**Large gear hobbing machine**

**Who needs it**
- Jobbing and repair shops that cut large steel gears singly or in small batches, for mines, mills and ships.
- They want one vertical machine for spur gears, helical gears and worm wheels, which their own fitters can repair for decades.

**Work and cutting**
- Gears to 1,100 mm diameter and 2,500 kg.
- Module 12 in steel; cutting force to 9 kN at 50 rpm or slower.
- Helix angles to 45 degrees, either hand.
- At least 400 mm of hob travel along the work.
- Work to 700 mm diameter steadied from above, 600 to 800 mm over the table.
- Hob speeds from 20 to 110 rpm; feeds from 0.5 to 4 mm per work turn.
- At least 60 mm of hob shift, to spread wear.
- A 96-tooth, module 10 wheel, 100 mm wide, in eight hours of cutting.
- Accuracy: ISO 1328 grade 7.

**Protection**
- A jammed hob must not break gears.
- Opening a door to moving gears stops the machine.

**Must fit**
- Hob arbors with Morse 5 shanks; hobs of 40 mm bore, to 180 mm diameter and 180 mm long.
- Work fixtures for 28 mm T-slots.
- Supply: 380 V, 50 Hz, three-phase, through a five-pin 63 A IEC 60309 connector.
- Floor space 4.0 x 2.0 m with doors shut; headroom 2.8 m in every position.
- A 15 t crane, with the oils left in.

**Conditions**
- Two shifts a day among chips and cutting oil.

**Business**
- 60 machines a year, at a middle price.
- The maker is a machine-tool builder. Tooling that serves only one part can't be paid for, and skilled hand-fitting time is scarce.

## Design

**1. What the cut asks for**

A force of 9 kN at the rim of a 180 mm hob is 9,000 x 0.09 = 810 N m. An 11 kW motor at 45 rpm gives 11,000 / 4.7 = 2,340 N m before losses, so power isn't the hard part. The hard part is keeping hob and table in exact ratio while the hob climbs, tilts and shifts.

**2. Keeping hob and table in step**

Two motors linked by electronics would remove most shafts. They lose because the owner's fitters must repair the machine for decades. One motor therefore drives both sides through gears. The king shaft turns four times per hob turn. Index change gears of ratio 24/z and a 1/96 worm pair then turn the table 4 x 24 / (96z) = 1/z. A bevel differential adds the extra rotation for helical gears; for spur gears two pins lock it.

Speeds follow from 1,460 x 132/355 x 17/51 x 20/80 = 45 rpm with equal change gears. Pairs from 24/66 to 66/24 give 16 to 124 rpm.

**3. Which side moves**

A sliding column would take gearbox, cabinet and head with it, about 4.7 t by estimate, through 660 mm. I fix the column and slide the table. Only one splined shaft then crosses the gap. The saddle runs on two inverted vees and sets centre distances from 100 to 760 mm. A full table is heavy too, but it moves only for setting and for radial cuts, which are fed by hand.

**4. A table that doesn't magnify errors**

The index wheel's pitch diameter is 8 x 96 = 768 mm. At the rim of an 1,100 mm gear its errors grow 1.43 times. A 480 mm wheel would allow a slimmer saddle but magnify them 2.3 times. The wheel is bronze and throated, and is shrunk on a ground 610 mm spigot.

The table rests on a ring way from 400 to 580 mm across. With 2,500 kg of work and about 800 kg of table and supports, pressure is 32,400 N / 107,800 mm² = 0.3 MPa. A bronze bush with a 1:10 taper centres the table. A shim sets its play, and a packing behind the worm housing sets the backlash, so wear is taken up without scraping.

**5. Driving a head that climbs, tilts and shifts**

- A vertical splined shaft drives a mitre gear that rides in the carriage over 500 mm of travel.
- From it a shaft along the swivel axis leads into the head, so tilting leaves the mesh intact. Six M20 bolts in a circular T-slot clamp the head.
- The spindle runs in taper rollers inside a 220 mm quill that shifts 80 mm. The pinion's teeth are 140 mm long, so the 60 mm spindle gear stays in mesh.
- Coolant and oil cross the swivel through ring grooves between three O-rings.

**6. Feeding 1.7 t without backlash**

Carriage and head weigh about 1,700 kg, or 16.7 kN. A 100 mm plunger at 30 bar lifts 7,854 x 3 = 23.6 kN. The surplus of 7 kN keeps the nut on the flank that the upward cutting force loads. A counterweight of equal pull would weigh 2.4 t and take the 13.4 t machine past the crane's limit.

The feed is 1.2 a/b mm per table turn, with a + b = 98 teeth: 0.39 to 4.4 mm.

**7. Letting a jam break something cheap**

A 6 mm brass pin drives the speed shaft at 40 mm radius. At 265 N m it carries 6.6 kN, or 234 MPa in shear. It sits after the speed change gears, so the limit at the hob is the same at every speed. The feed's friction hub lies before the branch to the helix gears, so a slip doesn't upset the helix.

**8. Steadying the work**

A hydraulic slide on the saddle carries an arm with a bronze liner for the work arbor. Its face travels from 510 to 900 mm above the table. The arm unbolts and swings aside for loading.

**Making**

- Large frames: GJL-300 iron by full-mould casting, stress relieved. Foam patterns need no stored tooling at 60 a year. Bed and column have 32 mm outer walls stiffened by ribs, with openings to clear the sand. Their ways are hardened and ground; scraping is left for the faces that slide on them, the swivel, the ring way and the tailstock.
- Smaller castings such as pedestal and outboard support: sand castings, faced and bored. A wooden pattern would serve only one part, so these too must be moulded round cut foam.
- Power gears, worms, spindle and arbors: 20MnCr5, case-hardened, with ground bores or seats.
- Shafts without teeth: C45 or 42CrMo4, turned and ground, many with relief grooves at the ground shoulders.
- Worm wheels, feed nuts and heavily loaded bushes: CuSn12 bronze.
- Doors and most covers: sheet, cut by laser and folded where needed; louvres are punched.
- Bought: motors, pumps, cylinders, valves, bearings, seals, belts, friction hubs and switchgear.

**Assembly**

1. Fit input and speed shafts in the bed.
2. Build the drive bracket with differential and worms; bolt it down with the balance cylinder.
3. Lower the column over them.
4. Hang the carriage; drop in spline shaft and feed screw; hang the head.
5. Add gearbox, feed box and change gears.
6. Build saddle and table aside, set play and backlash, and slide them on. Fit the radial screw and end wall.
7. Align the tailstock, then add oil system, motors, cabinet, doors and covers.

**Check against the brief**

- Spur gears, helical gears and worm wheels: met, but worm wheels must be fed in by hand, since the saddle has no slow power feed.
- 1,100 mm diameter: met only with the tailstock off. Its way stands 500 mm from the table axis. Removal means seven M24 nuts, the cylinder rod's screw and the oil pipes.
- 2,500 kg: met. The ring way carries 0.3 MPa as above, and the saddle's vees about 54,400 N / 232,800 mm² = 0.23 MPa on average; slow cast-iron ways bear about 1 MPa.
- Module 12 and 9 kN: power met; stiffness and finish to be tested.
- 45 degree helix: missed for one hand on most work. The head tilts 60 degrees each way, but for that hand, at 48 degrees, the gear case's corner hangs 743 sin 48 + 210 cos 48 = 693 mm below the hob axis, which rises only to 700 mm above the table. The other hand lifts the case clear. Column, ways, spline shaft, feed screw, balance cylinder and tailstock must grow so that the hob axis rises higher, over taller work supports. Headroom allows 2.80 - 2.53 = 0.27 m; the gear width that this clears, the weight and the stiffness have to be worked out.
- Hob travel: met with the head near level, 500 mm at centre distances over about 380 mm and at least 400 mm down to about 300 mm. Missed for small gears: closer in, the table passes under the head's flange, and at the closest only about 300 mm of travel remain. The taller column must add rather more than 100 mm, as 300 + 100 = 400 mm leaves no clearance between carriage and table; small gears then need a longer work arbor.
- Steadied work: met, 810 mm in front of the slide. Heights of 510 to 900 mm need arbors of matching length.
- Speeds and feeds: met, 16 to 124 rpm and 0.39 to 4.4 mm, with the full sets of change gears. The model has only the fitted pairs yet; the others must be drawn.
- Hob shift: met for spur gears. It is 80 mm, but about 65 mm with an 1,100 mm, module 12 blank and a 180 mm hob, before the blank reaches the nose ring. With a steep helix on such a blank the tilted nose ring comes closer, and the target is missed. The quill's nose must stand farther back, on a longer hob arbor; how far has to be worked out, as the arbor will bend more, and a gear case moved back with the nose would hang lower when tilted.
- Eight hours: met by calculation. Feed is 1.6 x 45/96 = 0.75 mm a minute over 160 mm, or 7.1 hours in two passes.
- Grade 7: to be tested.
- Jam protection: to be tested with sample pins. They let 265 x 3 x 4 = 3,180 N m reach the hob; whether the bevels, spindle gears and index drive stand a jam at that load has to be worked out.
- Door stops: switching met, a safe run-down missed. Four door switches and two emergency stops act through one safety relay. The main drive has no brake, so its run-down time is to be tested. Change gears turn just behind their door, so each gear door must get a lock that opens only when the gears stand still. Where the locks find room and how standstill is sensed have to be worked out: the axial motor turns the helix gears too, and once the brass pin has sheared, the main motor's speed no longer tells that of the index gears.
- Arbors, hobs, T-slots and supply: met. The spindle takes Morse 5, the arbor holds 220 mm on its 40 mm seat, the trough round the hob is 236 mm across, and the table has six 28 mm slots. Behind the five-pin 63 A inlet the motor breakers pass at most 25 + 10 + 4 + 4 + 1 = 44 A.
- Floor and headroom: met, about 3.62 x 1.67 m. Height is 2.40 m, and 2.53 m with the head raised and fully tilted.
- Crane: met, 13.0 t dry and about 13.4 t with oils.
- Repair by the owner: to be tested in service. Change gears, pin and shims are plain replaceable pieces.
- Two shifts among chips and cutting oil: not shown. Wipers, bellows and seals are drawn and need a trial; the lives of gears and bearings have to be calculated.
- Price and hand-fitting time: not costed. Both sums are due before release, since much scraping remains.

The cutting zone is open, so splash and access still need guarding. That can't be left to the site: the machine must carry a guard round hob and work, its door switched through the safety relay and locked until the hob stands still. How it clears the largest gear has to be worked out.

Trade-offs I accept: at one end of the shift the outboard bush holds only 46 mm of the arbor. Change-gear teeth aren't ground after hardening. One point I don't accept yet: the rapid feed's safety coupling may let the screw reach about 65 kN, an estimate to be tested. Feed nut, thrust bearings and drive bracket must be calculated for it, or the coupling set lower.

The model that follows has none of these changes yet, and all of them hold up its release.

design.py (build123d, millimetres) builds the pieces and their assembly, and ends with product, the parts list, where each made piece names the folder of its shop programs. Its other words: bodies: what moves as one, the first standing still; joins: how the copies of a body hold; joints: a tree, each at 0 in the pose drawn; stops: copies that meet at the end of a range; couples: gears, screws, belts and cables; followers: pushed along until they touch; springs: their two ends; cables: drawn only; order: each copy with the way it comes from, and how far; show: about six seconds of the product at work; slings: cloth or cord fast to two bodies; yearly: how many are made in a year; spec: the ratings, loads, sizes and flows of such a product; drives: what moves each axis; tools: tool points with their payload; fills: oil, gas, sand, potting or vacuum in a vessel, not drawn; tolerances: datums, sizes and fits that matter, by piece. Part 1 of 11:

FILE: design.py
"""Vertical gear hobbing machine for work to 1,250 mm: fixed column, sliding table, hydraulic tailstock."""

from collections import namedtuple
from functools import cache
from math import acos, atan, atan2, cos, degrees, hypot, pi, radians, sin, sqrt, tan

from build123d import *


PX, PY, PZ = Vector(1, 0, 0), Vector(0, 1, 0), Vector(0, 0, 1)
CUT, KEEP = Mode.SUBTRACT, Mode.INTERSECT
SIDES = (-1, 1)
TIGHT, SLIP, RUN = 0.015, 0.02, 0.06  # on a shaft's diameter: press seat, push fit, running fit
PLAY, END_PLAY = 0.04, 0.1  # at keepers and gibs; along shafts
MOUTH = 0.8  # lead-in of a bore that meets a shoulder
RELIEF, RING_EDGE = (2, 0.3), 0.6  # DIN 509 groove at a ground shoulder: width and depth; corners of bearing rings
SHEET = 2
DRIVEN, BUSH_CLOSING = 0.08, 0.04  # on the diameter of a driven plug; what a pressed bush's bore closes, which comes off its journal
OILER, OIL_HOLE = (12, 12), 5  # ball oilers, across and long; drilled oil ways
GASKET, SEATED, FELT = 1, 0.8, 3  # gasket sheet, free and under its screws; wiper felts and their plates

# Bed
BED_LENGTH, BED_FRONT, BED_REAR, BED_RIM, BED_TOP = 3560, -580, 500, 580, 690
BED_WALL, BED_FLOOR = 32, 35
BANK_HALF, GUTTER_FLOOR, REAR_RIM, TROUGH_HALF, TROUGH_FLOOR = 380, 500, 650, 170, 620
PLINTH_LEFT, PLINTH_FRONT = 110, -525
VEE_Y, VEE_TOP, VEE_LAND, VEE_START, VEE_LIP, VEE_UNDERCUT = 260, 785, 50, 1500, 335, 725
LOUVRE_XS, LOUVRE_Z, LOUVRE_COVER = (1375, 2175, 3125), 305, (356, 200)
LOUVRE, LOUVRE_PITCH, LOUVRE_ROWS = (86, 14, 7), (140, 23), 5
END_COVER_Y, END_COVER_Z, END_COVER = -335, 370, (230, 170)
REAR_COVER_X, REAR_COVER_Z, REAR_RECESS_X, REAR_RECESS_Z = 2690, 320, (1910, 2150), (70, 200)
FRONT_FEET, REAR_FEET, FOOT_INSET = (320, 1120, 1800, 2470, 3185), (250, 1700, 2470, 3185), 40
LIFT_X, LIFT_Z, LIFT_D = 2670, 285, 100
TANK_LIFT_X, LIFT_TUBE = 625, 144  # the second lifting bar passes through a tube cast across the tank
BED_CAP_X, BED_CAP_Z = 2335, 622
RAIL_X, RAIL_Z = (2730, 3460), 622
DRAIN_X, TROUGH_DRAIN_X, DRAIN_D, SCREEN, SCREEN_SLOT, SCREEN_PITCH = 2020, 1480, 70, (130, 80), (26, 3), (32, 7)

# Main drive
MOTOR_X, MOTOR_Y, MOTOR_Z, MOTOR_HEIGHT = 880, 740, 320, 160  # shaft shoulder of the IEC 160M motor
SPEED_M, SPEED_TEETH, INPUT_Y, SPEED_Z = 5, 45, 225, 450  # change gears 24/66 to 66/24 give the seven speeds
SPEED_WALL, INPUT_WALL, PINION_WALL = (130, 170), (690, 730), (880, 920)
PULLEY_X, PULLEY_WIDTH, SMALL_PULLEY, LARGE_PULLEY, PULLEY_BORE, GROOVES = 770, 65, 132, 355, 32, (10, 25, 40, 55)  # SPA
BELT_WIDTH, BELT_RISE, GROOVE_ANGLE = 11, 2.75, 38  # ISO 4183: datum width, the rim above it, and the groove of pulleys over 118
BEVEL_M, PINION_TEETH, CROWN_TEETH, CROWN_BACK, MITRE_TEETH, MITRE_BACK = 5, 17, 51, 90, 25, 100
PINION_BACK, PINION_TOE, CROWN_TOE, MITRE_TOE, MITRE_KEY, SPEED_X, SPEED_SEAT = 165, 96, 40, 48, 74, 80, 140
LONG_KEY, PINION_KEY_X = 56, 33  # in the large pulley and the bevel pinion; its middle from the pinion's back
# The driven speed gear turns its shaft through a brass pin that shears at 265 N m, before the train divides to hob and table
SHEAR_PIN, SHEAR_R, SHEAR_COLLAR = (6, 20), 40, (100, 42)
SHEAR_X = SPEED_X - SHEAR_COLLAR[1]
MUFF_X, MUFF_Z, FEED_THREAD_TOP = (405, 476), (960, 1080), 1800
GUARD_X, GUARD_SLOT, GUARD_STRIP = (750, 860), 74, 110
MOTOR_FEET, MOTOR_MIDDLE, TAKE_UP, JACK_Y = (210, 254), MOTOR_X + 213, 20, (548, 562)  # IEC 160M feet; belt take-up
KING_X, DIFF_X, DIFF_Z, DIFF_WORM_X, CARRIER_COLLAR = 1100, 655, 870, 825, 131
PLANET_BUSH, OIL_FLAT = (53, 45, MITRE_BACK - MITRE_TOE, 72, 2), (1, 180)  # outside, bore, length, flange and its thickness; the cross pin's oil flats
TANK_WALL, CROWN_NICHE, OIL_DUCT_Y = (1122, 1154), (1240, 300), -360  # between oil and cutting oil; the niche's end and width
PUMP_X, PUMP_Z, PUMP_FACE = 450, 310, 600
BELL_FLANGE, BELL_CIRCLE, PUMP_FLANGE, PUMP_SHAFT, PUMP_KEY, PUMP_MOTOR_KEY = 215, 190, (104, 68), 12.7, 3.2, 36  # SAE AA
JAW_D, JAW_HUB, JAW_GAP, JAW_LENGTH, JAW_FACE = 40, 25, 16, 14, 34  # jaw coupling 19/24

# Column and gearbox
COLUMN_LEFT, COLUMN_RIGHT, COLUMN_HALF, HEIGHT = 410, 1170, 380, 2400
COLUMN_WALL, FLANGE = 32, 65
CAP_RIGHT, CAP_UNDER = 1438, 2205
WAY_FACE, WAY_BACK, WAY_INNER, WAY_OUTER, RECESS_X = 1320, 1280, 210, 330, 1270
BOX_TOP, BOX_WALL, DOOR_DEPTH, DOOR_RIGHT, DOOR_SWING, GEAR_WALL = 1330, 20, 18, 915, 204.5, 370
BOX_LEFT, BOX_FRONT = PLINTH_LEFT + DOOR_DEPTH, BED_FRONT + DOOR_DEPTH
CABINET_X, CABINET_TOP, CABINET_FRONT = (370, 1030), 1975, -560
FEED_LEVER_X, FEED_LEVER_Z, LEVER_SWING = 990, 1110, 40
TRIP_X, TRIP_Y, TRIP_ZS, TRIP_SCREWS, DOG_ZS = 1310, -405, (1445, 1765), (-364, -344), (1370, 1550, 1860)
TRIP_TRACK, DOG_REACH = 22, 18  # bottom, end of feed and top each have a switch on a track of their own
HOOD_X, HOOD_Z, HOOD_DEPTH = (645, 1105), (880, 1340), 240
RATING_PLATE, OIL_PLATE = (226, 80), (48, 36)

# Feeds; all small worm pairs are module 4, with a worm of 40 except at the take-off
WORM_M, WORM_D, WHEEL_TEETH, WHEEL_FACE = 4, 40, 32, 30
WORM_CENTRES = (WORM_D + WORM_M * WHEEL_TEETH) / 2
SCREW_D, SCREW_LEAD = 50, 8  # Tr50x8
FEED_WORM_X, FEED_WORM_Z = 956, 1027
FEED_X, FEED_Y, BALANCE_Y, RAPID_FACE = FEED_WORM_X + WORM_CENTRES, -130, 142, 280
# At 30 bar the plunger lifts 23.6 kN, 7 more than carriage and head weigh, so the feed nut always bears on the flank that the cut loads
PLUNGER_D, BARREL_D, BARREL_FOOT, SAFETY_D = 100, 118, (130, 130), 56
BRACKET_TOP, FEED_DECK = 720, 990
DIAL_X, DIAL_Z, DIAL_LENGTH, DIAL_KEY, RAPID_M, RAPID_TEETH, RAPID_WIDTH, RADIAL_FACE = 3290, 830, 78, 27, 3, 40, 26, 430
RADIAL_Z, RADIAL_MOTOR_X = DIAL_Z - WORM_CENTRES, DIAL_X - RAPID_M * RAPID_TEETH
# Friction slip hubs carry the gear on the radial motor and the driving gear of the power feed
# The first slips at 4.5 N m: 16 to 24 kN on the saddle, by the state of its oil.
# The second slips at 19 N m. Like the axial motor's safety coupling it lies before the branch to the helix gears, so a slip leaves table and carriage in time.
SLIP_D, SLIP_SEAT, SLIP_THREAD, SLIP_LENGTH, SLIP_GEAR, SLIP_PLATE = 70, 45, 42, 46, (9, 23), 29
# Each crank square runs free in its shaft's end, and drives it by two pins only while the hand presses the crank in against a spring
CRANK_BORE, CRANK_SEAT, CRANK_STROKE, CRANK_GROOVE, CRANK_PIN_TIP, CRANK_SQUARE, CRANK_CORNERS = 24, 38, 7, (-14, -7), 8.2, (3, 22), 22
EJECTOR_D, EJECTOR_WIRE, EJECTOR_COILS, EJECTOR_FREE, EJECTOR_FITTED = 10, 1, 7, 29, 22

# Feed box. Its shafts lie along y; depths count from the gearbox's back wall toward the operator.
# Feed a table turn = 96/20 x 28/48 x a/b x 72/42 x 8/32 = 1.2 a/b with a + b = 98: 0.39 at 24/74, 1.6 as fitted, 4.4 at 77/21.
# Helix gears: a/b x c/d = 32 sin(helix angle) / (pi x module x hob starts). The idler between c and d is taken off for the other hand of helix.
FEED_WALL, FEED_FRONT = -COLUMN_HALF - BOX_WALL, BED_FRONT + 26
TAKE_OFF_X, TAKE_OFF_D, TAKE_OFF_TEETH, TAKE_OFF_WIDTH, TAKE_OFF_END = 457, 72, 20, 28, 482
FEED_M, TAKE_OFF_PINION, REVERSE_TEETH, DRIVER_TEETH, IDLER_TEETH, CLUTCH_TEETH, RIM_TEETH, DIFF_TEETH = 2.5, 28, 48, 72, 78, 42, 40, 80
FEED_A, FEED_B, HELIX_B, HELIX_IDLER_TEETH = 56, 42, 84, 70
HELIX_A, HELIX_C, HELIX_D = FEED_A, FEED_B, FEED_A
STUD_SLOT, IDLER_SLOT, IDLER_ARM = (110, 205), (55, 145), 235  # on the helix quadrant: the stud's slot along it, the idler's across its end
FEED_BORE, FEED_FACE, FEED_WIDTH = 30, 18, 24
SPACER_D = 41  # spacer and washer on the idle reverse shaft clear a gear of 77 teeth on the other
REAR_GEARS, FRONT_GEARS, FEED_PLATE, FEED_SEAT, HELIX_SEAT = (6, 24), (40, 58), (61, 81), 77, 101
FEED_FEET = [(442, 1085), (612, 1205), (735, 1190), (590, 950), (755, 955)]
DOGS, DOG_D, DOG_GAP, CLUTCH_BORE, CLUTCH_NECK, FORK, FORK_END = 7, 70, 32, 36, 52, (66, 80), 110
CAM_D, CAM_R, CAM_EDGE, CAM_SLOPE, CAM_BALL, DETENT = 66, 27, 3.5, 30, 10, 0.6
CAM_POST, FORK_PLAY = 6, 0.7
BALL_DEPTH = FORK[0] - CAM_POST + 0.5
DIMPLE, SPRING_D, SPRING_WIRE, SPRING_COILS, SPRING_FREE, HUB_SEAT = 12, 28, 2.5, 7, 70, 17
CLUTCH_THROW = (CAM_R * sin(radians(LEVER_SWING)) - CAM_EDGE) * tan(radians(CAM_SLOPE)) - CAM_BALL / 2 * (1 / cos(radians(CAM_SLOPE)) - 1) - DETENT
HELIX_QUADRANT_THICK, HELIX_PIVOT, HELIX_CLAMP_R, LOCK_D, LOCK_PINS, LOCK_FLANGE = 14, 70, 85, 66, 52, 96
WORM_SEAT, WORM_END, MUFF_LENGTH, BUSH_LENGTH, BUSH_PROUD = 87, (106, 135), 58, 20, 2

# Cabinet: places on its back, from the middle
CABINET_SCREWS, CABINET_LIPS, CABLE_ENTRY, CABLE_HOLE, BUTTON_WAY = ((-230, 250), (-270, 270)), (20, 50), (-20, -215), 56, (-180, 80)
MOUNT_X, MOUNT_Y, MOUNT_SPACER, PLATE_HOLE = (-295, 272), (-290, 290), 10, 80
DIN_ROWS, DUCT_ROWS, ROW_X, ROW_LENGTH, TRANSFORMER, EARTH_BAR = (195, 55, -80), (125, -15, -140), -10, 480, (140, -222), (-170, -215)
CABLE_EXIT, CONDUIT, RISER_WAY, HOOD_WAY, LOOP_X, LOOP_Z = (720, 1250), (500, 1200), (528, 1250), (900, 540), 2690, 400

# Saddle and table
TABLE_X, TABLE_TOP, TABLE_D, TABLE_THICK, TABLE_BORE, TABLE_TURN, SLOTS = 2375, 1055, 950, 90, 200, -67.5, 6
TABLE_SLOT, SLOT_START = [(s * y, z) for s in SIDES for y, z in ((14, 0), (14, -28), (23, -28), (23, -48))[::s]], 160  # DIN 650, 28
SADDLE_X, SADDLE_HALF, SADDLE_UNDER, SADDLE_TOP = (1935, 3390), 370, 745, 945
RIM_TOP, TABLE_JOURNAL, SPIGOT_DEPTH, RADIAL_THREAD = 960, 280, 230, 835
JOURNAL_TAPER, TABLE_BUSH, BUSH_FLANGE, TABLE_SHIM = 1 / 10, (320, 130), (394, 16), 2  # 0.1 more shim takes 0.01 off the journal's play
CHANNEL_R, CHANNEL_FLOOR, OUTLET_X, SPOUT_Y = (442, 480), 935, (2250, 2420), (SADDLE_HALF + 17, 425)  # the coolant's way off the saddle
WORM_BOX_X, WORM_BOX_Y, WORM_BOX_Z = (2090, 2725), (-535, -350), (762, 952)
WINDOW_X, WINDOW_Z, WINDOW_THICK, PANE = 2360, 858, 8, 3
TABLE_SEAL, WORM_SHIM, WORM_COLLAR, TUBE_SEAT = (870, 830, 6), 1, 66, 6
NUT_SEAT, NUT_COLLAR, NUT_END, WHEEL_HUB = (35, 60), 68, 75, 22  # from the middle of the radial nut, which turns in two taper rollers back to back
NUT_LUG, RADIAL_BUSH, RADIAL_BUSH_Y = (70, 30), (48.5, 30, 40), 120  # half width and corner of the nut's lugs; a bush close to each side of the radial worm
INDEX_M, INDEX_TEETH, INDEX_FACE, INDEX_WORM_D, INDEX_Z = 8, 96, 60, 80, 880
INDEX_BACKLASH, WORM_PACKING, WHEEL_WINDOW = 0.05, 2, (380, 72)  # each 0.1 ground off the worm housing's packing takes up 0.07 of backlash
WHEEL_SPIGOT, WHEEL_CIRCLE = 610, 650  # the index wheel is warmed and shrunk on this ground spigot, then screwed and dowelled
HOUSING_SEAT = WORM_BOX_Y[1] + WORM_PACKING
INDEX_Y = -(INDEX_M * INDEX_TEETH + INDEX_WORM_D) / 2
CHANGE_M, CHANGE_A, CHANGE_B, CHANGE_D, CHANGE_WIDTH, CHANGE_X = 3, 48, 64, 72, 32, 335  # 48/48 x 48/64 x 48/72 = 24/48 cuts 48 teeth
TUBE_D, TUBE_END = 84, 1045
SUPPORT_HEIGHT, SUPPORT_BOLT_R, ARBOR_BASE_HEIGHT, ARBOR_FLANGE, ARBOR_HEIGHT = 295, 320, 230, 15, 800

# Carriage and hob head
HOB_X, HOB_Z = 1720, TABLE_TOP + 600
SWIVEL_FACE, CARRIAGE_Z, TAIL_Z = 1440, (HOB_Z - 400, HOB_Z + 370), (HOB_Z - 110, HOB_Z + 230)
FLANGE_D, FLANGE_FACE, BOLT_R, BOLT_ANGLES = 700, 1510, 305, (55, 90, 125, 235, 270, 305)
SWIVEL_TEETH, SWIVEL_WORM_X, SPIGOT_D, BOLT_ENTRY, BOLT_HEAD = 135, 1375, 552, 288, (44, 33)
# The gib tapers 1 in 100 and is set between two nuts on a stud: its 22 of travel take up 0.22
GIB_THIN, GIB_TAPER, GIB_TRAVEL, GIB_HEAD, GIB_NUT, GIB_STUD, SIDE_PLAY = 6, 1 / 100, 22, 10, 8.4, (-18, 52), 0.02
GIB_GAP = GIB_TRAVEL + GIB_NUT
SWIVEL_PIN_R, SWIVEL_FLOAT = 333, 0.3  # the stop pin; end play of the worm
SWIVEL_SLOT = [(BOLT_R + s * u, z) for s in SIDES for u, z in ((11.5, 0), (11.5, -20), (17, -20), (17, -36))[::s]]
SWIVEL_WORM_Z = HOB_Z + (WORM_D + WORM_M * SWIVEL_TEETH) / 2
HEAD_END, HEAD_FRONT, QUILL_D, QUILL_Y, SUPPORT_Y = -325, 1690, 220, (200, 600), (-265, -165)
SUPPORT_NOSE, SUPPORT_SET_BACK = 180, 26  # its round front is set back to clear large work
SUPPORT_LEAD, SUPPORT_BUSH, SUPPORT_PROUD, OIL_GROOVE = 3, (70, 32, 100), 14, (14, 2)  # where the support's bush enters; the bush and its groove
CASE_Y, CASE_FRONT, CASE_HALF, CASE_CORNER, COVER_THICK = (540, 718), 1905, 210, 55, 25
CASE_WALL, QUILL_TOE = 20, 170  # the quill clamps' toes are short, so that the quill's ledges never reach the seal in this wall
SPINDLE_M, SPINDLE_PINION, SPINDLE_TEETH, NOSE_Y, SPINDLE_END = 4, 20, 80, 180, 810
SPINDLE_FACE, SPINDLE_SEAT, SPINDLE_KEYS, CONE_TAKE_UP = 60, 70, 56, 2  # the gear's teeth, hub and two keys; room to set the taper rollers
PINION_X = HOB_X - SPINDLE_M * (SPINDLE_PINION + SPINDLE_TEETH) / 2
PINION_FLOAT = 2  # the front bearing alone locates the pinion shaft; the outer rings of the other two can slide so far each way
SHIFT_M, SHIFT_TEETH, SHIFT_Y, RACK_R, SHIFT_GROOVE = 2, 18, 448, 106, 150
SHIFT_X = HOB_X - RACK_R - SHIFT_M * SHIFT_TEETH / 2
LEDGE, QUILL_RELIEF = 93, [(88, 0), (120, 0), (120, -200)]
RACK_GAP = [(h - RACK_R, s * (pi * SHIFT_M / 4 + 0.05 - h * tan(radians(20)))) for s in SIDES for h in (-2 * SHIFT_M, 1.25 * SHIFT_M)[::s]]
SHORT_CLAMP_Y, LONG_CLAMP_Y, SHORT_CLAMP, LONG_CLAMP, CLAMP_Z, CLAMP_THICK = -195, 380, 190, 260, 130, 32
DRIVE_COLLAR, DRIVE_FLATS, DRIVE_LENGTH, DRIVE_DEPTH, DRIVE_CORNER = 63, 45, 76, 24, 10  # DIN 2207 driving flats and their recess in the spindle
HOB_BORE, HOB_SEAT, HOB_KEY, HOB_KEYWAY = 40, (50, 270), (10, 8, 200), (15, 23.3)  # DIN 138 arbor; the collars' keyways to DIN 6885
COLLAR_D, NARROW_COLLAR = 56, 20  # collars are taken off to make room for the hob
# Coolant and oil cross the swivel in two ring grooves, between three O-rings on the end of the head's spigot
# Each way: the groove's radius, the angles of the holes in carriage and head, and their diameter. The mitres' oil runs back through the centre sleeve.
UNION_WAYS, UNION_RINGS, UNION_CORD, UNION_R, SPIGOT_END, HOSE_TAIL = {"coolant": (150, 23, 90, 14), "oil": (123, 160, 120, 6)}, (220, 265, 330), 4, 180, -65, 25
UNION_FACE, CORD_GROOVE = SPIGOT_END - 0.2, (5.5, 3)
UNION_GROOVES = [(r, d + 2, d) for r, _, _, d in UNION_WAYS.values()] + [((d + CORD_GROOVE[0]) / 2, *CORD_GROOVE) for d in UNION_RINGS]  # radius, width, depth
HEAD_JETS = {name: polar(r, angle) for name, (r, _, angle, _) in UNION_WAYS.items()}
SPOUT_AIM, SPOUT_LENGTH = 68, 28  # the spout points down at the teeth that enter the cut
MORSE_D, MORSE_TAPER, MORSE_LENGTH = 44.399, 0.0526, 129.5  # Morse 5
DRAW_THREAD, DRAWBAR_TIP, DRAW_SEAT, DRAW_HOLE = (-MORSE_LENGTH, 45 - MORSE_LENGTH), 30 - MORSE_LENGTH - DRIVE_DEPTH, 50, 24

# Tailstock
TAIL_BASE, TAIL_WAIST, TAIL_TOP, TAIL_TOP_X, TAIL_TOP_HALF = (2885, SADDLE_X[1]), 1150, 2115, (2940, 3330), 280
TAIL_WAY, TAIL_WAY_BACK, TAIL_WAY_HALF = 2875, 2905, 150
SLIDE_FACE, SLIDE_HALF, SLIDE_SEAT, SLIDE_Z, ARM_ROOT, ARM_Z = 2780, 185, 163, (1755, 2190), 2725, (1890, 2190)
ARM_FACE, ARM_HINGE, KNUCKLE_Z = TABLE_TOP + 900, (2698, 150), (1920, 2095)
RAM_X, RAM_TOP, ARM_PIN_R = 3010, 1950, 25
ARM_BUSH, ARM_LINER = (25, 80), (50, 40, 70, 60, 6)  # the bush's flange and spigot; its bronze liner: outside, bore, length, flange and its thickness
VALVE_X, VALVE_Z, TAIL_PLUG_Z = 3110, 1590, 2030

AXIAL = (TABLE_TOP + 200 - HOB_Z, TABLE_TOP + 700 - HOB_Z)
RADIAL = (HOB_X + 100 - TABLE_X, HOB_X + 760 - TABLE_X)
STEADY = (TABLE_TOP + 510 - ARM_FACE, 0)
SWIVEL, SHIFT, ARM_SWING = 60, 40, 90
SCALE_TICK = (0.5, 1)  # depth and width
SCALE = [(180 + k, 9 if k % 5 else 14) for k in range(-SWIVEL - 5, SWIVEL + 6)]  # the swivel's ticks, angle and length: one a degree
VERNIER = [(180 + 0.9 * k, 12 if k % 5 else 18) for k in range(-5, 6)]  # reads to 6 minutes

# Standards
PRESSURE, BACKLASH, MITRE_BACKLASH = radians(20), 0.08, 0.04  # backlash of a pair, in modules
CROWN_BACKLASH = 0.12  # this pair lies before the train that times hob and table
LARGE_SPLINE, SMALL_SPLINE = (46, 54, 9), (36, 42, 7)  # ISO 14
LARGE_NECK, SMALL_NECK = 42, 32  # where the spline cutter runs out
CLEARANCE = {5: 5.5, 6: 6.6, 8: 9, 10: 11, 12: 13.5, 16: 17.5, 20: 22, 24: 26}
COUNTERBORE = {5: 10, 6: 11, 8: 15, 10: 18, 12: 20, 16: 26, 20: 33, 24: 40}
KEY_SIZES = [(65, (20, 12, 7.5, 4.9, 36)), (44, (14, 9, 5.5, 3.8, 45)), (38, (12, 8, 5, 3.3, 36)), (30, (10, 8, 5, 3.3, 25)), (22, (8, 7, 4, 3.3, 22))]
CLIP_SIZES = {25: (23.9, 1.2, 4.4), 30: (28.6, 1.5, 5), 36: (34, 1.75, 5.6), 40: (37.5, 1.75, 6), 45: (42.5, 1.75, 6.7)}  # DIN 471: groove, thickness, lug
CLIP_LAND, RUN_OUT, CLINCH_HOLE = 5, 3, 6.4  # a locknut's thread runs out under the ring that it clamps
SHAFT_SEAL, NOSE_SEAL, TAIL_SEAL = (52, 80, 10), (120, 132, 10), (60, 80, 8)
QUILL_SEAL, PINION_SEAL = (QUILL_D, 236, 8), (52, 90, 10)
BEARING_SIZES = {"6205": (25, 52, 15), "6206": (30, 62, 16), "6208": (40, 80, 18), "6209": (45, 85, 19), "6014": (70, 110, 20),
                 "7208": (40, 80, 36), "30211": (55, 100, 22.75), "32014": (70, 110, 25), "32016": (80, 125, 29), "32018": (90, 140, 32)}
# IEC frames: body diameter, length behind the shoulder, shaft diameter and length; B5 flange, spigot and bolt circle
FRAMES = {90: (176, 245, 24, 50, 200, 130, 165), 100: (200, 320, 28, 60, 250, 180, 215), 160: (320, 495, 42, 110, 0, 0, 0)}


# ---------------------------------------------------------------- places

def about(middle, width):
    return middle - width / 2, middle + width / 2


def mid(span):
    return sum(span) / 2


def polar(r, angle):
    return r * cos(radians(angle)), r * sin(radians(angle))


def along(point, axis, x_way=None):
    """A place whose z lies along the axis and whose x points to x_way."""
    return Location(Plane(point, x_way or (PY if abs(axis.X) > 0.9 else PX), axis))


def grid(us, vs):
    return [(u, v) for u in us for v in vs]


def ring(d, count, start=45):
    return [polar(d / 2, start + 360 * k / count) for k in range(count)]


def corners(size, inset):
    return grid(about(0, size[0] - 2 * inset), about(0, size[1] - 2 * inset))


def meshing(tooth, axis, toward, z, mate_axis, mate_toward, mate_z):
    """Where a tooth of the mating gear points, given a tooth of the first; toward leads from an axis to the pitch point."""
    angle = degrees(atan2(toward.cross(tooth).dot(axis), toward.dot(tooth)))
    sense = axis.cross(toward).dot(mate_axis.cross(mate_toward))
    return mate_toward.rotate(Axis((0, 0, 0), mate_axis), sense * ((angle * z) % 360 - 180) / mate_z)


def meshing_spur(tooth, centre, z, mate_centre, mate_z, axis=PX):
    toward = (Vector(mate_centre) - Vector(centre)).normalized()
    return meshing(tooth, axis, toward, z, axis, -toward, mate_z)


def nearest_tooth(tooth, z, axis, way):
    angle = degrees(atan2(tooth.cross(way).dot(axis), tooth.dot(way)))
    return tooth.rotate(Axis((0, 0, 0), axis), round(angle * z / 360) * 360 / z)


def centres(m, z, mate_z):
    return m * (z + mate_z) / 2


def between(first, reach, second, second_reach, axis):
    """The centre of a gear that meshes with two others."""
    span = (second - first).length
    angle = degrees(acos((span**2 + reach**2 - second_reach**2) / (2 * span * reach)))
    return first + (second - first).normalized().rotate(Axis((0, 0, 0), axis), angle) * reach


def on_wall(centre, depth=0, key=PX, way=-PY):
    """A place on a shaft of the feed box."""
    return along(centre - PY * depth, way, key)


# Index change gears
INDEX_SHAFT, TABLE_SHAFT = Vector(CHANGE_X, 0, DIFF_Z), Vector(CHANGE_X, INDEX_Y, INDEX_Z)
FIXED_STUD, QUADRANT_R = INDEX_SHAFT - PY * CHANGE_M * CHANGE_A, centres(CHANGE_M, CHANGE_A, CHANGE_D)
SWING_STUD = between(TABLE_SHAFT, QUADRANT_R, FIXED_STUD, centres(CHANGE_M, CHANGE_A, CHANGE_B), PX)
QUADRANT_WAY = (SWING_STUD - TABLE_SHAFT).normalized()

# Shafts of the feed box. Gear a on the upper reverse shaft feeds down, on the lower one up.
TAKE_OFF = Vector(TAKE_OFF_X, FEED_WALL, INDEX_Z + (TAKE_OFF_D + WORM_M * TAKE_OFF_TEETH) / 2)
LOWER_REVERSE = TAKE_OFF + (PX + PZ).normalized() * centres(FEED_M, TAKE_OFF_PINION, REVERSE_TEETH)
UPPER_REVERSE = LOWER_REVERSE + PZ * FEED_M * REVERSE_TEETH
FEED_SHAFT = between(LOWER_REVERSE, centres(FEED_M, FEED_A, FEED_B), UPPER_REVERSE, centres(FEED_M, FEED_A, FEED_B), PY)
HAND_SHAFT, LEVER_SHAFT = Vector(FEED_WORM_X, FEED_WALL, FEED_WORM_Z), Vector(FEED_LEVER_X, FEED_WALL, FEED_LEVER_Z)
DIFF_SHAFT = between(HAND_SHAFT, centres(FEED_M, CLUTCH_TEETH, IDLER_TEETH), FEED_SHAFT, centres(FEED_M, DRIVER_TEETH, IDLER_TEETH), PY)
EXTENSION, HELIX_R = Vector(DIFF_WORM_X, FEED_WALL, DIFF_Z + WORM_CENTRES), centres(FEED_M, HELIX_A, HELIX_B)
IDLER_SPOT = Vector(IDLER_ARM, sqrt(centres(FEED_M, HELIX_C, HELIX_IDLER_TEETH)**2 - (IDLER_ARM - HELIX_R)**2))
HELIX_IDLER = between(DIFF_SHAFT, IDLER_SPOT.length, EXTENSION, centres(FEED_M, HELIX_IDLER_TEETH, HELIX_D), PY)
HELIX_STUD = between(DIFF_SHAFT, HELIX_R, HELIX_IDLER, centres(FEED_M, HELIX_C, HELIX_IDLER_TEETH), PY)
WORM_DEPTH, WHEEL_DEPTH, FRONT_DEPTH, FACE_DEPTH = (FEED_WALL - y for y in (FEED_Y, INDEX_Y, FEED_FRONT, BED_FRONT))
HAND_END = FACE_DEPTH + 10

# The way each shaft's key points, so that all teeth stand in mesh
SWING_KEY = meshing_spur(PZ, TABLE_SHAFT, CHANGE_D, SWING_STUD, CHANGE_A)
FIXED_KEY = meshing_spur(SWING_KEY, SWING_STUD, CHANGE_B, FIXED_STUD, CHANGE_A)
INDEX_KEY = meshing_spur(FIXED_KEY, FIXED_STUD, CHANGE_A, INDEX_SHAFT, CHANGE_A)
PLANET_KEYS = [meshing(INDEX_KEY, -PX, PY * s, MITRE_TEETH, PY * s, -PX, MITRE_TEETH) for s in SIDES]
SUN_KEY = meshing(PLANET_KEYS[1], PY, PX, MITRE_TEETH, PX, PY, MITRE_TEETH)
KING_KEY = meshing(SUN_KEY, -PX, -PZ, MITRE_TEETH, -PZ, -PX, MITRE_TEETH)
SPEED_KEY = meshing(KING_KEY, PZ, -PX, CROWN_TEETH, -PX, PZ, PINION_TEETH)
INPUT_KEY = meshing_spur(SPEED_KEY, (0, 0, 0), SPEED_TEETH, (0, INPUT_Y, 0), SPEED_TEETH)
CENTRE_KEY = meshing(KING_KEY, PZ, PX, MITRE_TEETH, PX, PZ, MITRE_TEETH)
PINION_KEY = meshing(CENTRE_KEY, -PX, PY, MITRE_TEETH, PY, -PX, MITRE_TEETH)
SPINDLE_KEY = meshing_spur(PINION_KEY, (PINION_X, 0, 0), SPINDLE_PINION, (HOB_X, 0, 0), SPINDLE_TEETH, PY)
LOWER_KEY = meshing_spur(-PZ, TAKE_OFF, TAKE_OFF_PINION, LOWER_REVERSE, REVERSE_TEETH, PY)
UPPER_KEY = meshing_spur(LOWER_KEY, LOWER_REVERSE, REVERSE_TEETH, UPPER_REVERSE, REVERSE_TEETH, PY)
FEED_KEY = meshing_spur(UPPER_KEY, UPPER_REVERSE, FEED_A, FEED_SHAFT, FEED_B, PY)
IDLER_KEY = meshing_spur(FEED_KEY, FEED_SHAFT, DRIVER_TEETH, DIFF_SHAFT, IDLER_TEETH, PY)
CLUTCH_KEY = nearest_tooth(meshing_spur(IDLER_KEY, DIFF_SHAFT, IDLER_TEETH, HAND_SHAFT, CLUTCH_TEETH, PY), CLUTCH_TEETH, PY, PX + PZ)
DIFF_KEY = meshing_spur(PX, HAND_SHAFT, RIM_TEETH, DIFF_SHAFT, DIFF_TEETH, PY)
HELIX_KEY = meshing_spur(DIFF_KEY, DIFF_SHAFT, HELIX_A, HELIX_STUD, HELIX_B, PY)
HELIX_IDLER_KEY = meshing_spur(HELIX_KEY, HELIX_STUD, HELIX_C, HELIX_IDLER, HELIX_IDLER_TEETH, PY)
LOCK_KEY = meshing_spur(HELIX_IDLER_KEY, HELIX_IDLER, HELIX_IDLER_TEETH, EXTENSION, HELIX_D, PY)
BOX_SHAFTS = {"lower reverse": LOWER_REVERSE, "upper reverse": UPPER_REVERSE, "feed shaft": FEED_SHAFT, "differential shaft": DIFF_SHAFT}
REVERSE_SHAFTS = [(LOWER_REVERSE, LOWER_KEY), (UPPER_REVERSE, UPPER_KEY)]

# Origins of the modules
COLUMN = Vector(WAY_FACE, 0, BED_TOP)
DRIVE = Vector(KING_X, 0, BED_TOP)
HEAD = Vector(SWIVEL_FACE, 0, HOB_Z)
SADDLE, KEEPERS = Vector(TABLE_X, 0, SADDLE_TOP), Vector(mid(SADDLE_X), 0, SADDLE_UNDER)
TAILSTOCK = Vector(TAIL_WAY, 0, SADDLE_TOP)
ARM = Vector(SLIDE_FACE, 0, ARM_FACE)
MOTOR = Vector(MOTOR_X, MOTOR_Y, MOTOR_Z)
BUTTONS = Vector(COLUMN_RIGHT, -COLUMN_HALF, BOX_TOP)

# Bolt circles
NOSE_HOLES, SUPPORT_HOLES, PINION_CAP_HOLES, SPINDLE_CAP_HOLES, SWIVEL_BUSH_HOLES = ring(158, 6, 30), ring(130, 4, 90)[:3], ring(128, 4), ring(196, 4), ring(72, 3, 90)
COLLAR_HOLES, WORM_CAP_HOLES, DIAL_HOLES, ARM_BUSH_HOLES, LAMP_HOLES = ring(104, 4, 90)[:3], ring(116, 4), ring(80, 3, 60), ring(94, 3, 0), ring(46, 2)
WHEEL_HOLES, KEEPER_HOLES, ARBOR_BASE_HOLES, SWIVEL_WHEEL_HOLES = ring(WHEEL_CIRCLE, 12, 0), ring(240, 6, 0), ring(250, 6, 30), ring(480, 6, 0)
TABLE_BUSH_HOLES, BUSH_SEAT = ring(358, 6, 30), Pos(TABLE_X, 0, RIM_TOP - BUSH_FLANGE[1] - TABLE_SHIM)
BEARING_CAP_HOLES, PUMP_HOLES, FEED_NUT_HOLES, SLEEVE_HOLES, VALVE_NIPPLES = ring(106, 4), ring(82.6, 2, 0), ring(94, 4), ring(166, 4), ring(56, 4)

# Faces that carry covers and fittings; z points away from the casting
LOUVRE_FACES = [along((x, BED_FRONT, LOUVRE_Z), -PY) for x in LOUVRE_XS]
END_FACE = along((BED_LENGTH, END_COVER_Y, END_COVER_Z), PX)
REAR_FACE = along((REAR_COVER_X, BED_REAR, REAR_COVER_Z), PY, -PX)
SPEED_DOOR_FACE, SPEED_DOOR = along((0, 123, SPEED_Z), -PX, -PY), (702, 440)
SPEED_ROOM, SPEED_SILL = ((-180, 405), about(SPEED_Z, 360)), 8
SPEED_JET, SPEED_DRAIN, BEVEL_JET = (INPUT_Y / 2, 610), (INPUT_Y / 2, SPEED_ROOM[1][0] + 16), (950, -240)  # jets oil the speed gears and the crown wheel, and drain to the tank
BELL_FACE, PUMP_MOTOR = along((PUMP_X, BED_REAR, PUMP_Z), PY), along((PUMP_X, PUMP_FACE, PUMP_Z), -PY, PZ)
PUMP_HUB, MOTOR_HUB = along(BELL_FACE.position + PY * JAW_FACE, PY, PZ), along(BELL_FACE.position + PY * (JAW_FACE + JAW_GAP), -PY, PZ)
HUB_SCREWS = {d: along((-d / 2, 0, -10), -PX) for d in (PUMP_SHAFT, FRAMES[90][2])}
SCREENS = [Pos(DRAIN_X if y else TROUGH_DRAIN_X, y, z) for y, z in ((mid((BED_FRONT + BED_WALL, -BANK_HALF)), GUTTER_FLOOR), (0, TROUGH_FLOOR), (mid((BANK_HALF, BED_REAR - BED_WALL)), GUTTER_FLOOR))]
STRIP_FACE, STRIP_HOLES = along((GUARD_X[1] + SHEET + 1, BED_REAR, MOTOR_Z), PY), grid((15,), about(0, GUARD_STRIP - 30))
BELT_ROOM_FACE, BELT_ROOM_COVER = Pos(782, 58, BED_TOP), (128, 416)
BELT_ROOM_HOLES = corners(BELT_ROOM_COVER, 8) + grid((8 - BELT_ROOM_COVER[0] / 2,), (-67, 67))
SCREEN_HOLES = grid(about(0, SCREEN[0] - 20), (0,))
JUNCTION_FACE, JUNCTION = along((380, BED_REAR, 600), PY, -PX), (380, 150, 150)
INLET_FACE, INLET_D, INLET_FLANGE = JUNCTION_FACE * along((JUNCTION[0] / 2, 0, 76), PX), 76, (110, 106)  # IEC 60309; a connector of 115 clears the bed
INLET_HOLES, INLET_PINS, INLET_BACK = corners(INLET_FLANGE, 9), ring(36, 5), -25
LID_DEPTH, LID_HOLES = 16, corners(JUNCTION, 9)
LID_FACE = JUNCTION_FACE * Pos(0, 0, JUNCTION[2] - SHEET)
TERMINAL_FACE, TERMINAL_STRIP, TERMINAL_HOLES = JUNCTION_FACE * Pos(-40, 0, SHEET + 6), (280, 50, 67), grid((-100, 100), (32,))
GLANDS = {"main motor": ((540, 560, 525), 18), "pump motor": ((330, 560, 525), 11), "earth": ((290, 530, 525), 6), "conduit": ((480, 555, 675), 32), "control": ((550, 540, 675), 8)}
DUCT_FACE, DUCT = along((2230, BED_REAR, 565), PY, -PX), (2240, 170, 55)
RISER_FACE, RISER = along((1140, BED_REAR, 1107), PY, -PZ), (910, 60, 55)
DUCT_HOLES, RISER_HOLES = grid((-1000, -330, 330, 1000), (0,)), grid((435,), (-14, 14))
HOOD_FACE = along((mid(HOOD_X), COLUMN_HALF, mid(HOOD_Z)), PY, -PX)
TOP_FACE, TOP_COVER = along((930, 0, HEIGHT - 4), PZ), (960, 680)
BACK_FACE, BACK_COVER = along((COLUMN_LEFT, 0, 1780), -PX, -PY), (500, 640)
RECESS_FACE, RECESS_COVER = along((RECESS_X, 0, 945), PX), (400, 350)
HATCH_SEAT, HATCH = Pos(118, 35, 4), (130, 120)  # on the recess cover
HATCH_HOLES = corners(HATCH, 18)
GEAR_DOOR_FACE, GEAR_DOOR = along((mid((BOX_LEFT + 14, DOOR_RIGHT)), BOX_FRONT, 1028), -PY), (DOOR_RIGHT - BOX_LEFT - 14, 600)
OIL_PLATE_FACE, CRANK_PEG = (GEAR_DOOR_FACE * Pos(-300, v, DOOR_DEPTH) for v in (-198, -240))
INDEX_DOOR_FACE, INDEX_DOOR = along((BOX_LEFT, -98, 1028), -PX, -PY), (926, 600)
CABINET = (CABINET_X[1] - CABINET_X[0], CABINET_TOP - BOX_TOP - 5, -CABINET_FRONT - COLUMN_HALF - DOOR_DEPTH)
CABINET_FACE = along((mid(CABINET_X), -COLUMN_HALF, CABINET_TOP - CABINET[1] / 2), -PY)
CABINET_RIM = CABINET_FACE * Pos(0, 0, CABINET[2])
CABINET_DOOR_FACE, CABINET_DOOR = CABINET_RIM * Pos(7, 0, 0), (CABINET[0] - 14, CABINET[1])
CABINET_LOCK, LOCK_RING = CABINET_RIM * Pos(CABINET[0] / 2 - CABINET_LIPS[1] - 22, 0, 0), 4
DOORS = [(GEAR_DOOR_FACE, GEAR_DOOR), (INDEX_DOOR_FACE, INDEX_DOOR), (SPEED_DOOR_FACE, SPEED_DOOR), (CABINET_DOOR_FACE, CABINET_DOOR)]
HINGES = [face * Pos(-size[0] / 2 - 7, s * (size[1] / 2 - 90), 0) for face, size in DOORS for s in SIDES]
HINGE_LENGTH, HINGE_KNUCKLE, HINGE_HOLES = 50, 25, grid((0,), (-33, 33))
HINGE_HEIGHT, HANDLE_INSET, HANDLE_RISES, HANDLE_SPAN = 14, 38, (88, 88, 88, 0), 72
HANDLES = [face * Pos(size[0] / 2 - HANDLE_INSET, rise, DOOR_DEPTH) for (face, size), rise in zip(DOORS, HANDLE_RISES)]
CATCHES, DOOR_SWITCHES = ([face * Pos(size[0] / 2 - 34, s * (size[1] / 2 - 62), 0) for face, size in DOORS] for s in (1, -1))
SWITCH_HOLES, SENSOR_HOLES = grid((0,), (-18, 18)), grid((-15, 15), (0,))
MOUNT_FACE = CABINET_FACE * Pos(0, 0, MOUNT_SPACER + 2 * SHEET)
DIN_RAILS, WIRE_DUCTS = ([MOUNT_FACE * Pos(ROW_X, v, 0) for v in rows] for rows in (DIN_ROWS, DUCT_ROWS))
ROW_HOLES, TRANSFORMER_HOLES, EARTH_BAR_HOLES = grid(about(0, ROW_LENGTH - 20), (0,)), grid((-45, 45), (-48, 48)), grid((-62, 62), (0,))
MAIN_SWITCH, MAIN_SWITCH_HOLES = CABINET_FACE * along((-CABINET[0] / 2, 60, 80), -PX), corners((88, 88), 10)
EARTH_STUDS = [CABINET_FACE * along((-230, SHEET - CABINET[1] / 2, 80), PY), CABINET_DOOR_FACE * along((-260, -240, DOOR_DEPTH - SHEET), -PZ)]
BED_EARTH, LUG_THICK, TOOTHED_THICK = along((250, BED_REAR, 480), PY, PZ), 1.5, 0.8
PANEL_ANGLE, PANEL = 53, (180, 370)
PANEL_FACE = along((1104, -475, 1772), Vector(polar(1, PANEL_ANGLE - 90)), Vector(polar(1, PANEL_ANGLE)))
BUTTON_PITCH = (76, 50)
BUTTON_SPOTS = {kind: [(side * BUTTON_PITCH[0] / 2, row * BUTTON_PITCH[1]) for side, row in spots] for kind, spots in {
    "red": [(-1, 3), (1, 3), (1, -2)], "white": [(-1, 2), (1, 1), (1, 0), (1, -1)], "green": [(-1, 0), (-1, -1)],
    "selector": [(-1, -2), (1, -3)], "stop": [(1, 2), (-1, -3)]}.items()}
LAMP_FACE = Pos(1072, -428, CABINET_TOP)
SIDE_LEAN = atan((SADDLE_HALF - TAIL_TOP_HALF) / (TAIL_TOP - TAIL_WAIST))
FEED_LEVER = along((FEED_LEVER_X, BED_FRONT, FEED_LEVER_Z), -PY, -PZ)
VALVE_LEVER = along((VALVE_X, (VALVE_Z - TAIL_WAIST) * tan(SIDE_LEAN) - SADDLE_HALF, VALVE_Z), Vector(0, -cos(SIDE_LEAN), sin(SIDE_LEAN))) * Rot(0, 0, 90)
VALVE_HOLES = ring(70, 4)  # under the lever's hub
TAIL_PLUG = along((mid(TAIL_TOP_X), SADDLE_HALF - (TAIL_PLUG_Z - TAIL_WAIST) * tan(SIDE_LEAN), TAIL_PLUG_Z), Vector(0, cos(SIDE_LEAN), sin(SIDE_LEAN))) * Pos(0, 0, -11)
LEVER_PLATES, LEVER_PLATE_HOLES = [FEED_LEVER * Rot(0, 0, 80), VALVE_LEVER * Rot(0, 0, -15)], [polar(57, -40), polar(57, 40)]
LEVER_PIN, HUB_PIN = Pos(19, 0, -10), along((0, -25, 8), PY)
LAMP_SWITCH = along((1095, CABINET_FRONT, 1445), -PY)
STEM_SEAT, STEM_D, STEM_ROOT, STEM_LENGTH = along((17, 0, 29), Vector(cos(radians(12)), 0, sin(radians(12)))), 12, -3, 125
TUBE_COLLAR = along((COLUMN_RIGHT, INDEX_Y, INDEX_Z), PX)
QUADRANT = along((GEAR_WALL, INDEX_Y, INDEX_Z), -PX, QUADRANT_WAY)
AXIAL_MOTOR = along((FEED_WORM_X, RAPID_FACE, FEED_WORM_Z), -PY)
BALANCE_FOOT = Pos(FEED_X, BALANCE_Y, BRACKET_TOP)
SWIVEL_AXIS = along(HEAD, PX)
UNION_INLETS = {name: SWIVEL_AXIS * along((*polar(r, angle), WAY_FACE - 25 - SWIVEL_FACE), -PZ) for name, (r, angle, _, _) in UNION_WAYS.items()}
GIB_SEAT, GIB_BACK = ([(-WAY_OUTER - GIB_THIN - (CARRIAGE_Z[1] - z) * GIB_TAPER, z) for z in ends] for ends in (CARRIAGE_Z[::-1], (CARRIAGE_Z[1] - GIB_TRAVEL, CARRIAGE_Z[0] - GIB_GAP)))
GIB_ANCHOR = along((1300, -364, CARRIAGE_Z[0]), -PZ)
BELLOWS_ENDS, BELLOWS_HOLES = [along((SWIVEL_FACE, 0, z), way) for z, way in ((CARRIAGE_Z[1], PZ), (CAP_UNDER, -PZ))], grid((-85,), (-250, 0, 250))
KING_MUFF, KING_SCREWS = along((KING_X, 0, MUFF_Z[0]), PZ, KING_KEY), [along(((LARGE_SPLINE[1] - RUN) / 2, 0, z), PX) for z in (35, 90)]
INDEX_MUFF, INDEX_SCREWS = along((MUFF_X[0], 0, DIFF_Z), PX, INDEX_KEY), [along(((SMALL_SPLINE[1] - RUN) / 2, 0, 56), PX)]
CARRIER, CROSS_SCREW = along((DIFF_X, 0, DIFF_Z), PX, PZ), along(((45 + TIGHT) / 2, 112, 0), PX)
BEARING_CAPS = [along((SPEED_SEAT, INPUT_Y, SPEED_Z), -PX), along((SPEED_SEAT, 0, SPEED_Z), -PX), along((GEAR_WALL, 0, DIFF_Z), -PX)]
SHAFT_SEALS = [along((x, y, SPEED_Z), way) for x, way, ys in ((SPEED_WALL[1] - 10, PX, (INPUT_Y, 0)), (INPUT_WALL[0] + 10, -PX, (INPUT_Y, 0)), (PINION_WALL[0], PX, (0,))) for y in ys]  # lips toward the oil
THRUST_CAP, THRUST_THICK, THRUST_HOLES = Pos(FEED_X, FEED_Y, FEED_DECK), 20, corners((96, 96), 10)
WALL_FACE = along((0, FEED_WALL, 0), -PY)
SHIFTER = on_wall(LEVER_SHAFT, 0, HAND_SHAFT - LEVER_SHAFT)
CAM_PIN = Rot(0, 0, 135) * along((-28, 0, 12), PX)
HELIX_QUADRANT, LOCK_COLLAR = on_wall(DIFF_SHAFT, FEED_PLATE[1], HELIX_STUD - DIFF_SHAFT), on_wall(EXTENSION, FEED_PLATE[1], -PZ)
LOCK_SCREW, TRIP_SCREW = along(((RUN - FEED_BORE) / 2, 0, 5), -PX), along((0, -7, 0), -PY)
RAPID_SENSOR, AXIAL_SENSORS = SHIFTER * Rot(0, 0, 45 - LEVER_SWING) * Pos(0, 44, 0), [along((TRIP_X + k * TRIP_TRACK, -COLUMN_HALF, TRIP_ZS[1]), -PY, PZ) for k in (1, 0, -1)]
BED_DOGS = [along((x, -BANK_HALF - 36, RAIL_Z), -PY) for x in (RAIL_X[0] + 17, RAIL_X[1] - 12)]
MOTOR_SEAT, MOTOR_HOLES = Pos(MOTOR_MIDDLE, MOTOR_Y, MOTOR_Z - MOTOR_HEIGHT), grid(about(0, MOTOR_FEET[0]), about(0, MOTOR_FEET[1]))
CABLE_BUSHES = [CABINET_FACE * Pos(*CABLE_ENTRY, SHEET), along((CABLE_EXIT[0], COLUMN_HALF, CABLE_EXIT[1]), PY)]
LARGE_GROMMETS = [along((HOOD_X[0], *CONDUIT), -PX), along((HOOD_X[1], *RISER_WAY), PX)]
SMALL_GROMMETS = [along((*HOOD_WAY, HOOD_Z[0]), -PZ), along((LOOP_X, RISER_WAY[0], DUCT_FACE.position.Z - DUCT[1] / 2), -PZ)]
SENSOR_WAY, SWITCH_WAY, INDEX_WAY = (-339, 1560), (1100, -450), (-470, 1280)  # cable holes

OIL_DRAINS = [(250, 110), (600, -460)]  # from the gear rooms to the tank
GEARBOX_EYES, SADDLE_EYES = grid((mid((GEAR_WALL, COLUMN_LEFT)),), (-340, 150)), grid((1975,), (-325, 325)) + grid((3080,), (-215, 215))  # for eye bolts
HEAD_PLUGS = [along((PINION_X + 5, -300, HOB_Z + s * 128), -PY) for s in SIDES]
SHIFT_SCREW = along((SHIFT_X + 56, SHIFT_Y, HOB_Z + SHIFT_GROOVE), PX)
HEAD_CAP = along((PINION_X, HEAD_END, HOB_Z), -PY)
MITRE_FACE, MITRE_COVER, MITRE_WINDOW, MITRE_CORNER = along((HOB_X - QUILL_D / 2 - 10, 0, HOB_Z), PX), (140, 150), (90, 100), 25
MITRE_HOLES = corners(MITRE_COVER, 16)
SPINDLE_CAP, PINION_CAP = (along((x, CASE_Y[1] + COVER_THICK, HOB_Z), PY) for x in (HOB_X, PINION_X))
QUILL_NOSE, SUPPORT_FACE = along((HOB_X, QUILL_Y[0], HOB_Z), -PY), along((HOB_X, SUPPORT_Y[0], HOB_Z), -PY)
SUPPORT_OILERS = [Pos(-SUPPORT_SET_BACK, 0, SUPPORT_Y[0] - mid(SUPPORT_Y)) * Rot(0, 0, a) * along((SUPPORT_NOSE / 2 - 2, 0, 0), PX) for a in (35, 55)]
QUILL_OILER = Rot(0, 0, 45) * along((QUILL_D / 2 - 2, 0, -45), PX)  # behind the front taper rollers; the rear ones are splashed by the gears
CASE_SEALS = [along((x, CASE_Y[0] + CASE_WALL - seal[2], HOB_Z), PY) for x, seal in ((HOB_X, QUILL_SEAL), (PINION_X, PINION_SEAL))]
# On the gear case: the breather on its upper corner, the filler and level plugs over and under the sight glass, and the drain beneath it
CASE_GLASS = along((CASE_FRONT, mid(CASE_Y), HOB_Z), PX)
CASE_PLUGS = [along((x, mid(CASE_Y), HOB_Z + z), way, PY) for x, z, way in (
    (CASE_FRONT - CASE_CORNER / 2, CASE_HALF - CASE_CORNER / 2, PX + PZ), (CASE_FRONT, 100, PX), (CASE_FRONT, -100, PX), (HOB_X, -CASE_HALF, -PZ))]
HEAD_EYE = Pos(1600, 230, HOB_Z + 197)  # for an eye bolt over the head's centre of mass
NOZZLE, SPOUT = SWIVEL_AXIS * Pos(*HEAD_JETS["coolant"], HEAD_FRONT - SWIVEL_FACE), Pos(0, 0, 22) * Rot(SPOUT_AIM, 0, 0)
SHORT_CLAMPS, LONG_CLAMPS = ([along((HEAD_FRONT, y, HOB_Z + s * CLAMP_Z), PX, PY * s) for s in SIDES] for y in (SHORT_CLAMP_Y, LONG_CLAMP_Y))
SHORT_HOLES, LONG_HOLES = grid((-62, 62), (0,)), grid((-102, -34, 34, 102), (0,))
TABLE = Pos(TABLE_X, 0, TABLE_TOP) * Rot(0, 0, TABLE_TURN)
INDEX_WHEEL = TABLE * Pos(0, 0, INDEX_Z - TABLE_TOP)
SUPPORTS = [TABLE * Rot(0, 0, 360 * k / SLOTS) * Pos(SUPPORT_BOLT_R, 0, 0) for k in range(SLOTS)]
WORM_COVER_FACE, WORM_COVER = along((mid(WORM_BOX_X), WORM_BOX_Y[0], mid(WORM_BOX_Z)), -PY), (WORM_BOX_X[1] - WORM_BOX_X[0], WORM_BOX_Z[1] - WORM_BOX_Z[0])
WORM_COVER_HOLES = grid((-305, -152, 0, 152, 305), (-86, 86))
WINDOW_FACE, WINDOW = along((WINDOW_X, WORM_BOX_Y[0] - SEATED - 5, WINDOW_Z), -PY), (204, 124)
WORM_ROOM_X, WORM_ROOM_Z = (WORM_BOX_X[0] + 45, WORM_BOX_X[1] - 75), (WORM_BOX_Z[0] + 20, WORM_BOX_Z[1] - 19)
SUMP_PLUG, WORM_FILLER = along((WORM_BOX_X[0] + 5, -436, 738), -PX), Pos(WORM_ROOM_X[0] + 30, -503, WORM_BOX_Z[1])
TUBE_FACE, WORM_CAP = along((WORM_BOX_X[0], INDEX_Y, INDEX_Z), -PX), along((WORM_BOX_X[1] - 12, INDEX_Y, INDEX_Z), PX)
DIAL_FACE = along((DIAL_X, -SADDLE_HALF, DIAL_Z), -PY, PZ)
RADIAL_CASE, RADIAL_MOTOR = along((RADIAL_MOTOR_X, SADDLE_HALF, DIAL_Z), PY), along((RADIAL_MOTOR_X, RADIAL_FACE, DIAL_Z), -PY, PZ)
RADIAL_CASE_HOLES = [(-85, 0), (0, -85), (120, -78), (198, 0)]
RAPID_KEY = meshing_spur(-PZ, (DIAL_X, 0, 0), RAPID_TEETH, (RADIAL_MOTOR_X, 0, 0), RAPID_TEETH, PY)
PAN_FACE, PAN_HOLES = along((DIAL_X, 0, RADIAL_Z - NUT_LUG[0]), -PZ), grid((-41, 41), (-28, 28))
LIMIT_PITCH, LIMIT_HOLES = 38, grid((-10, 10), (0,))  # two switches side by side: the left meets only the inward dog, the right only the outward one
LIMIT_SWITCHES = [along((x, -SADDLE_HALF, 724), -PY) for x in about(3330, LIMIT_PITCH)]
MANIFOLD_FACE = along((SADDLE_X[1], 0, 890), PX)
WIPERS = [along((x, s * VEE_Y, VEE_TOP), PX * end, PY * end) for x, end in zip(SADDLE_X[::-1], (1, -1)) for s in SIDES]
COLUMN_WIPERS, COLUMN_WIPER_HOLES = [along((WAY_FACE, s * mid((WAY_INNER, WAY_OUTER)), CARRIAGE_Z[0]), -PZ) for s in SIDES], grid((15,), (-40, 40))
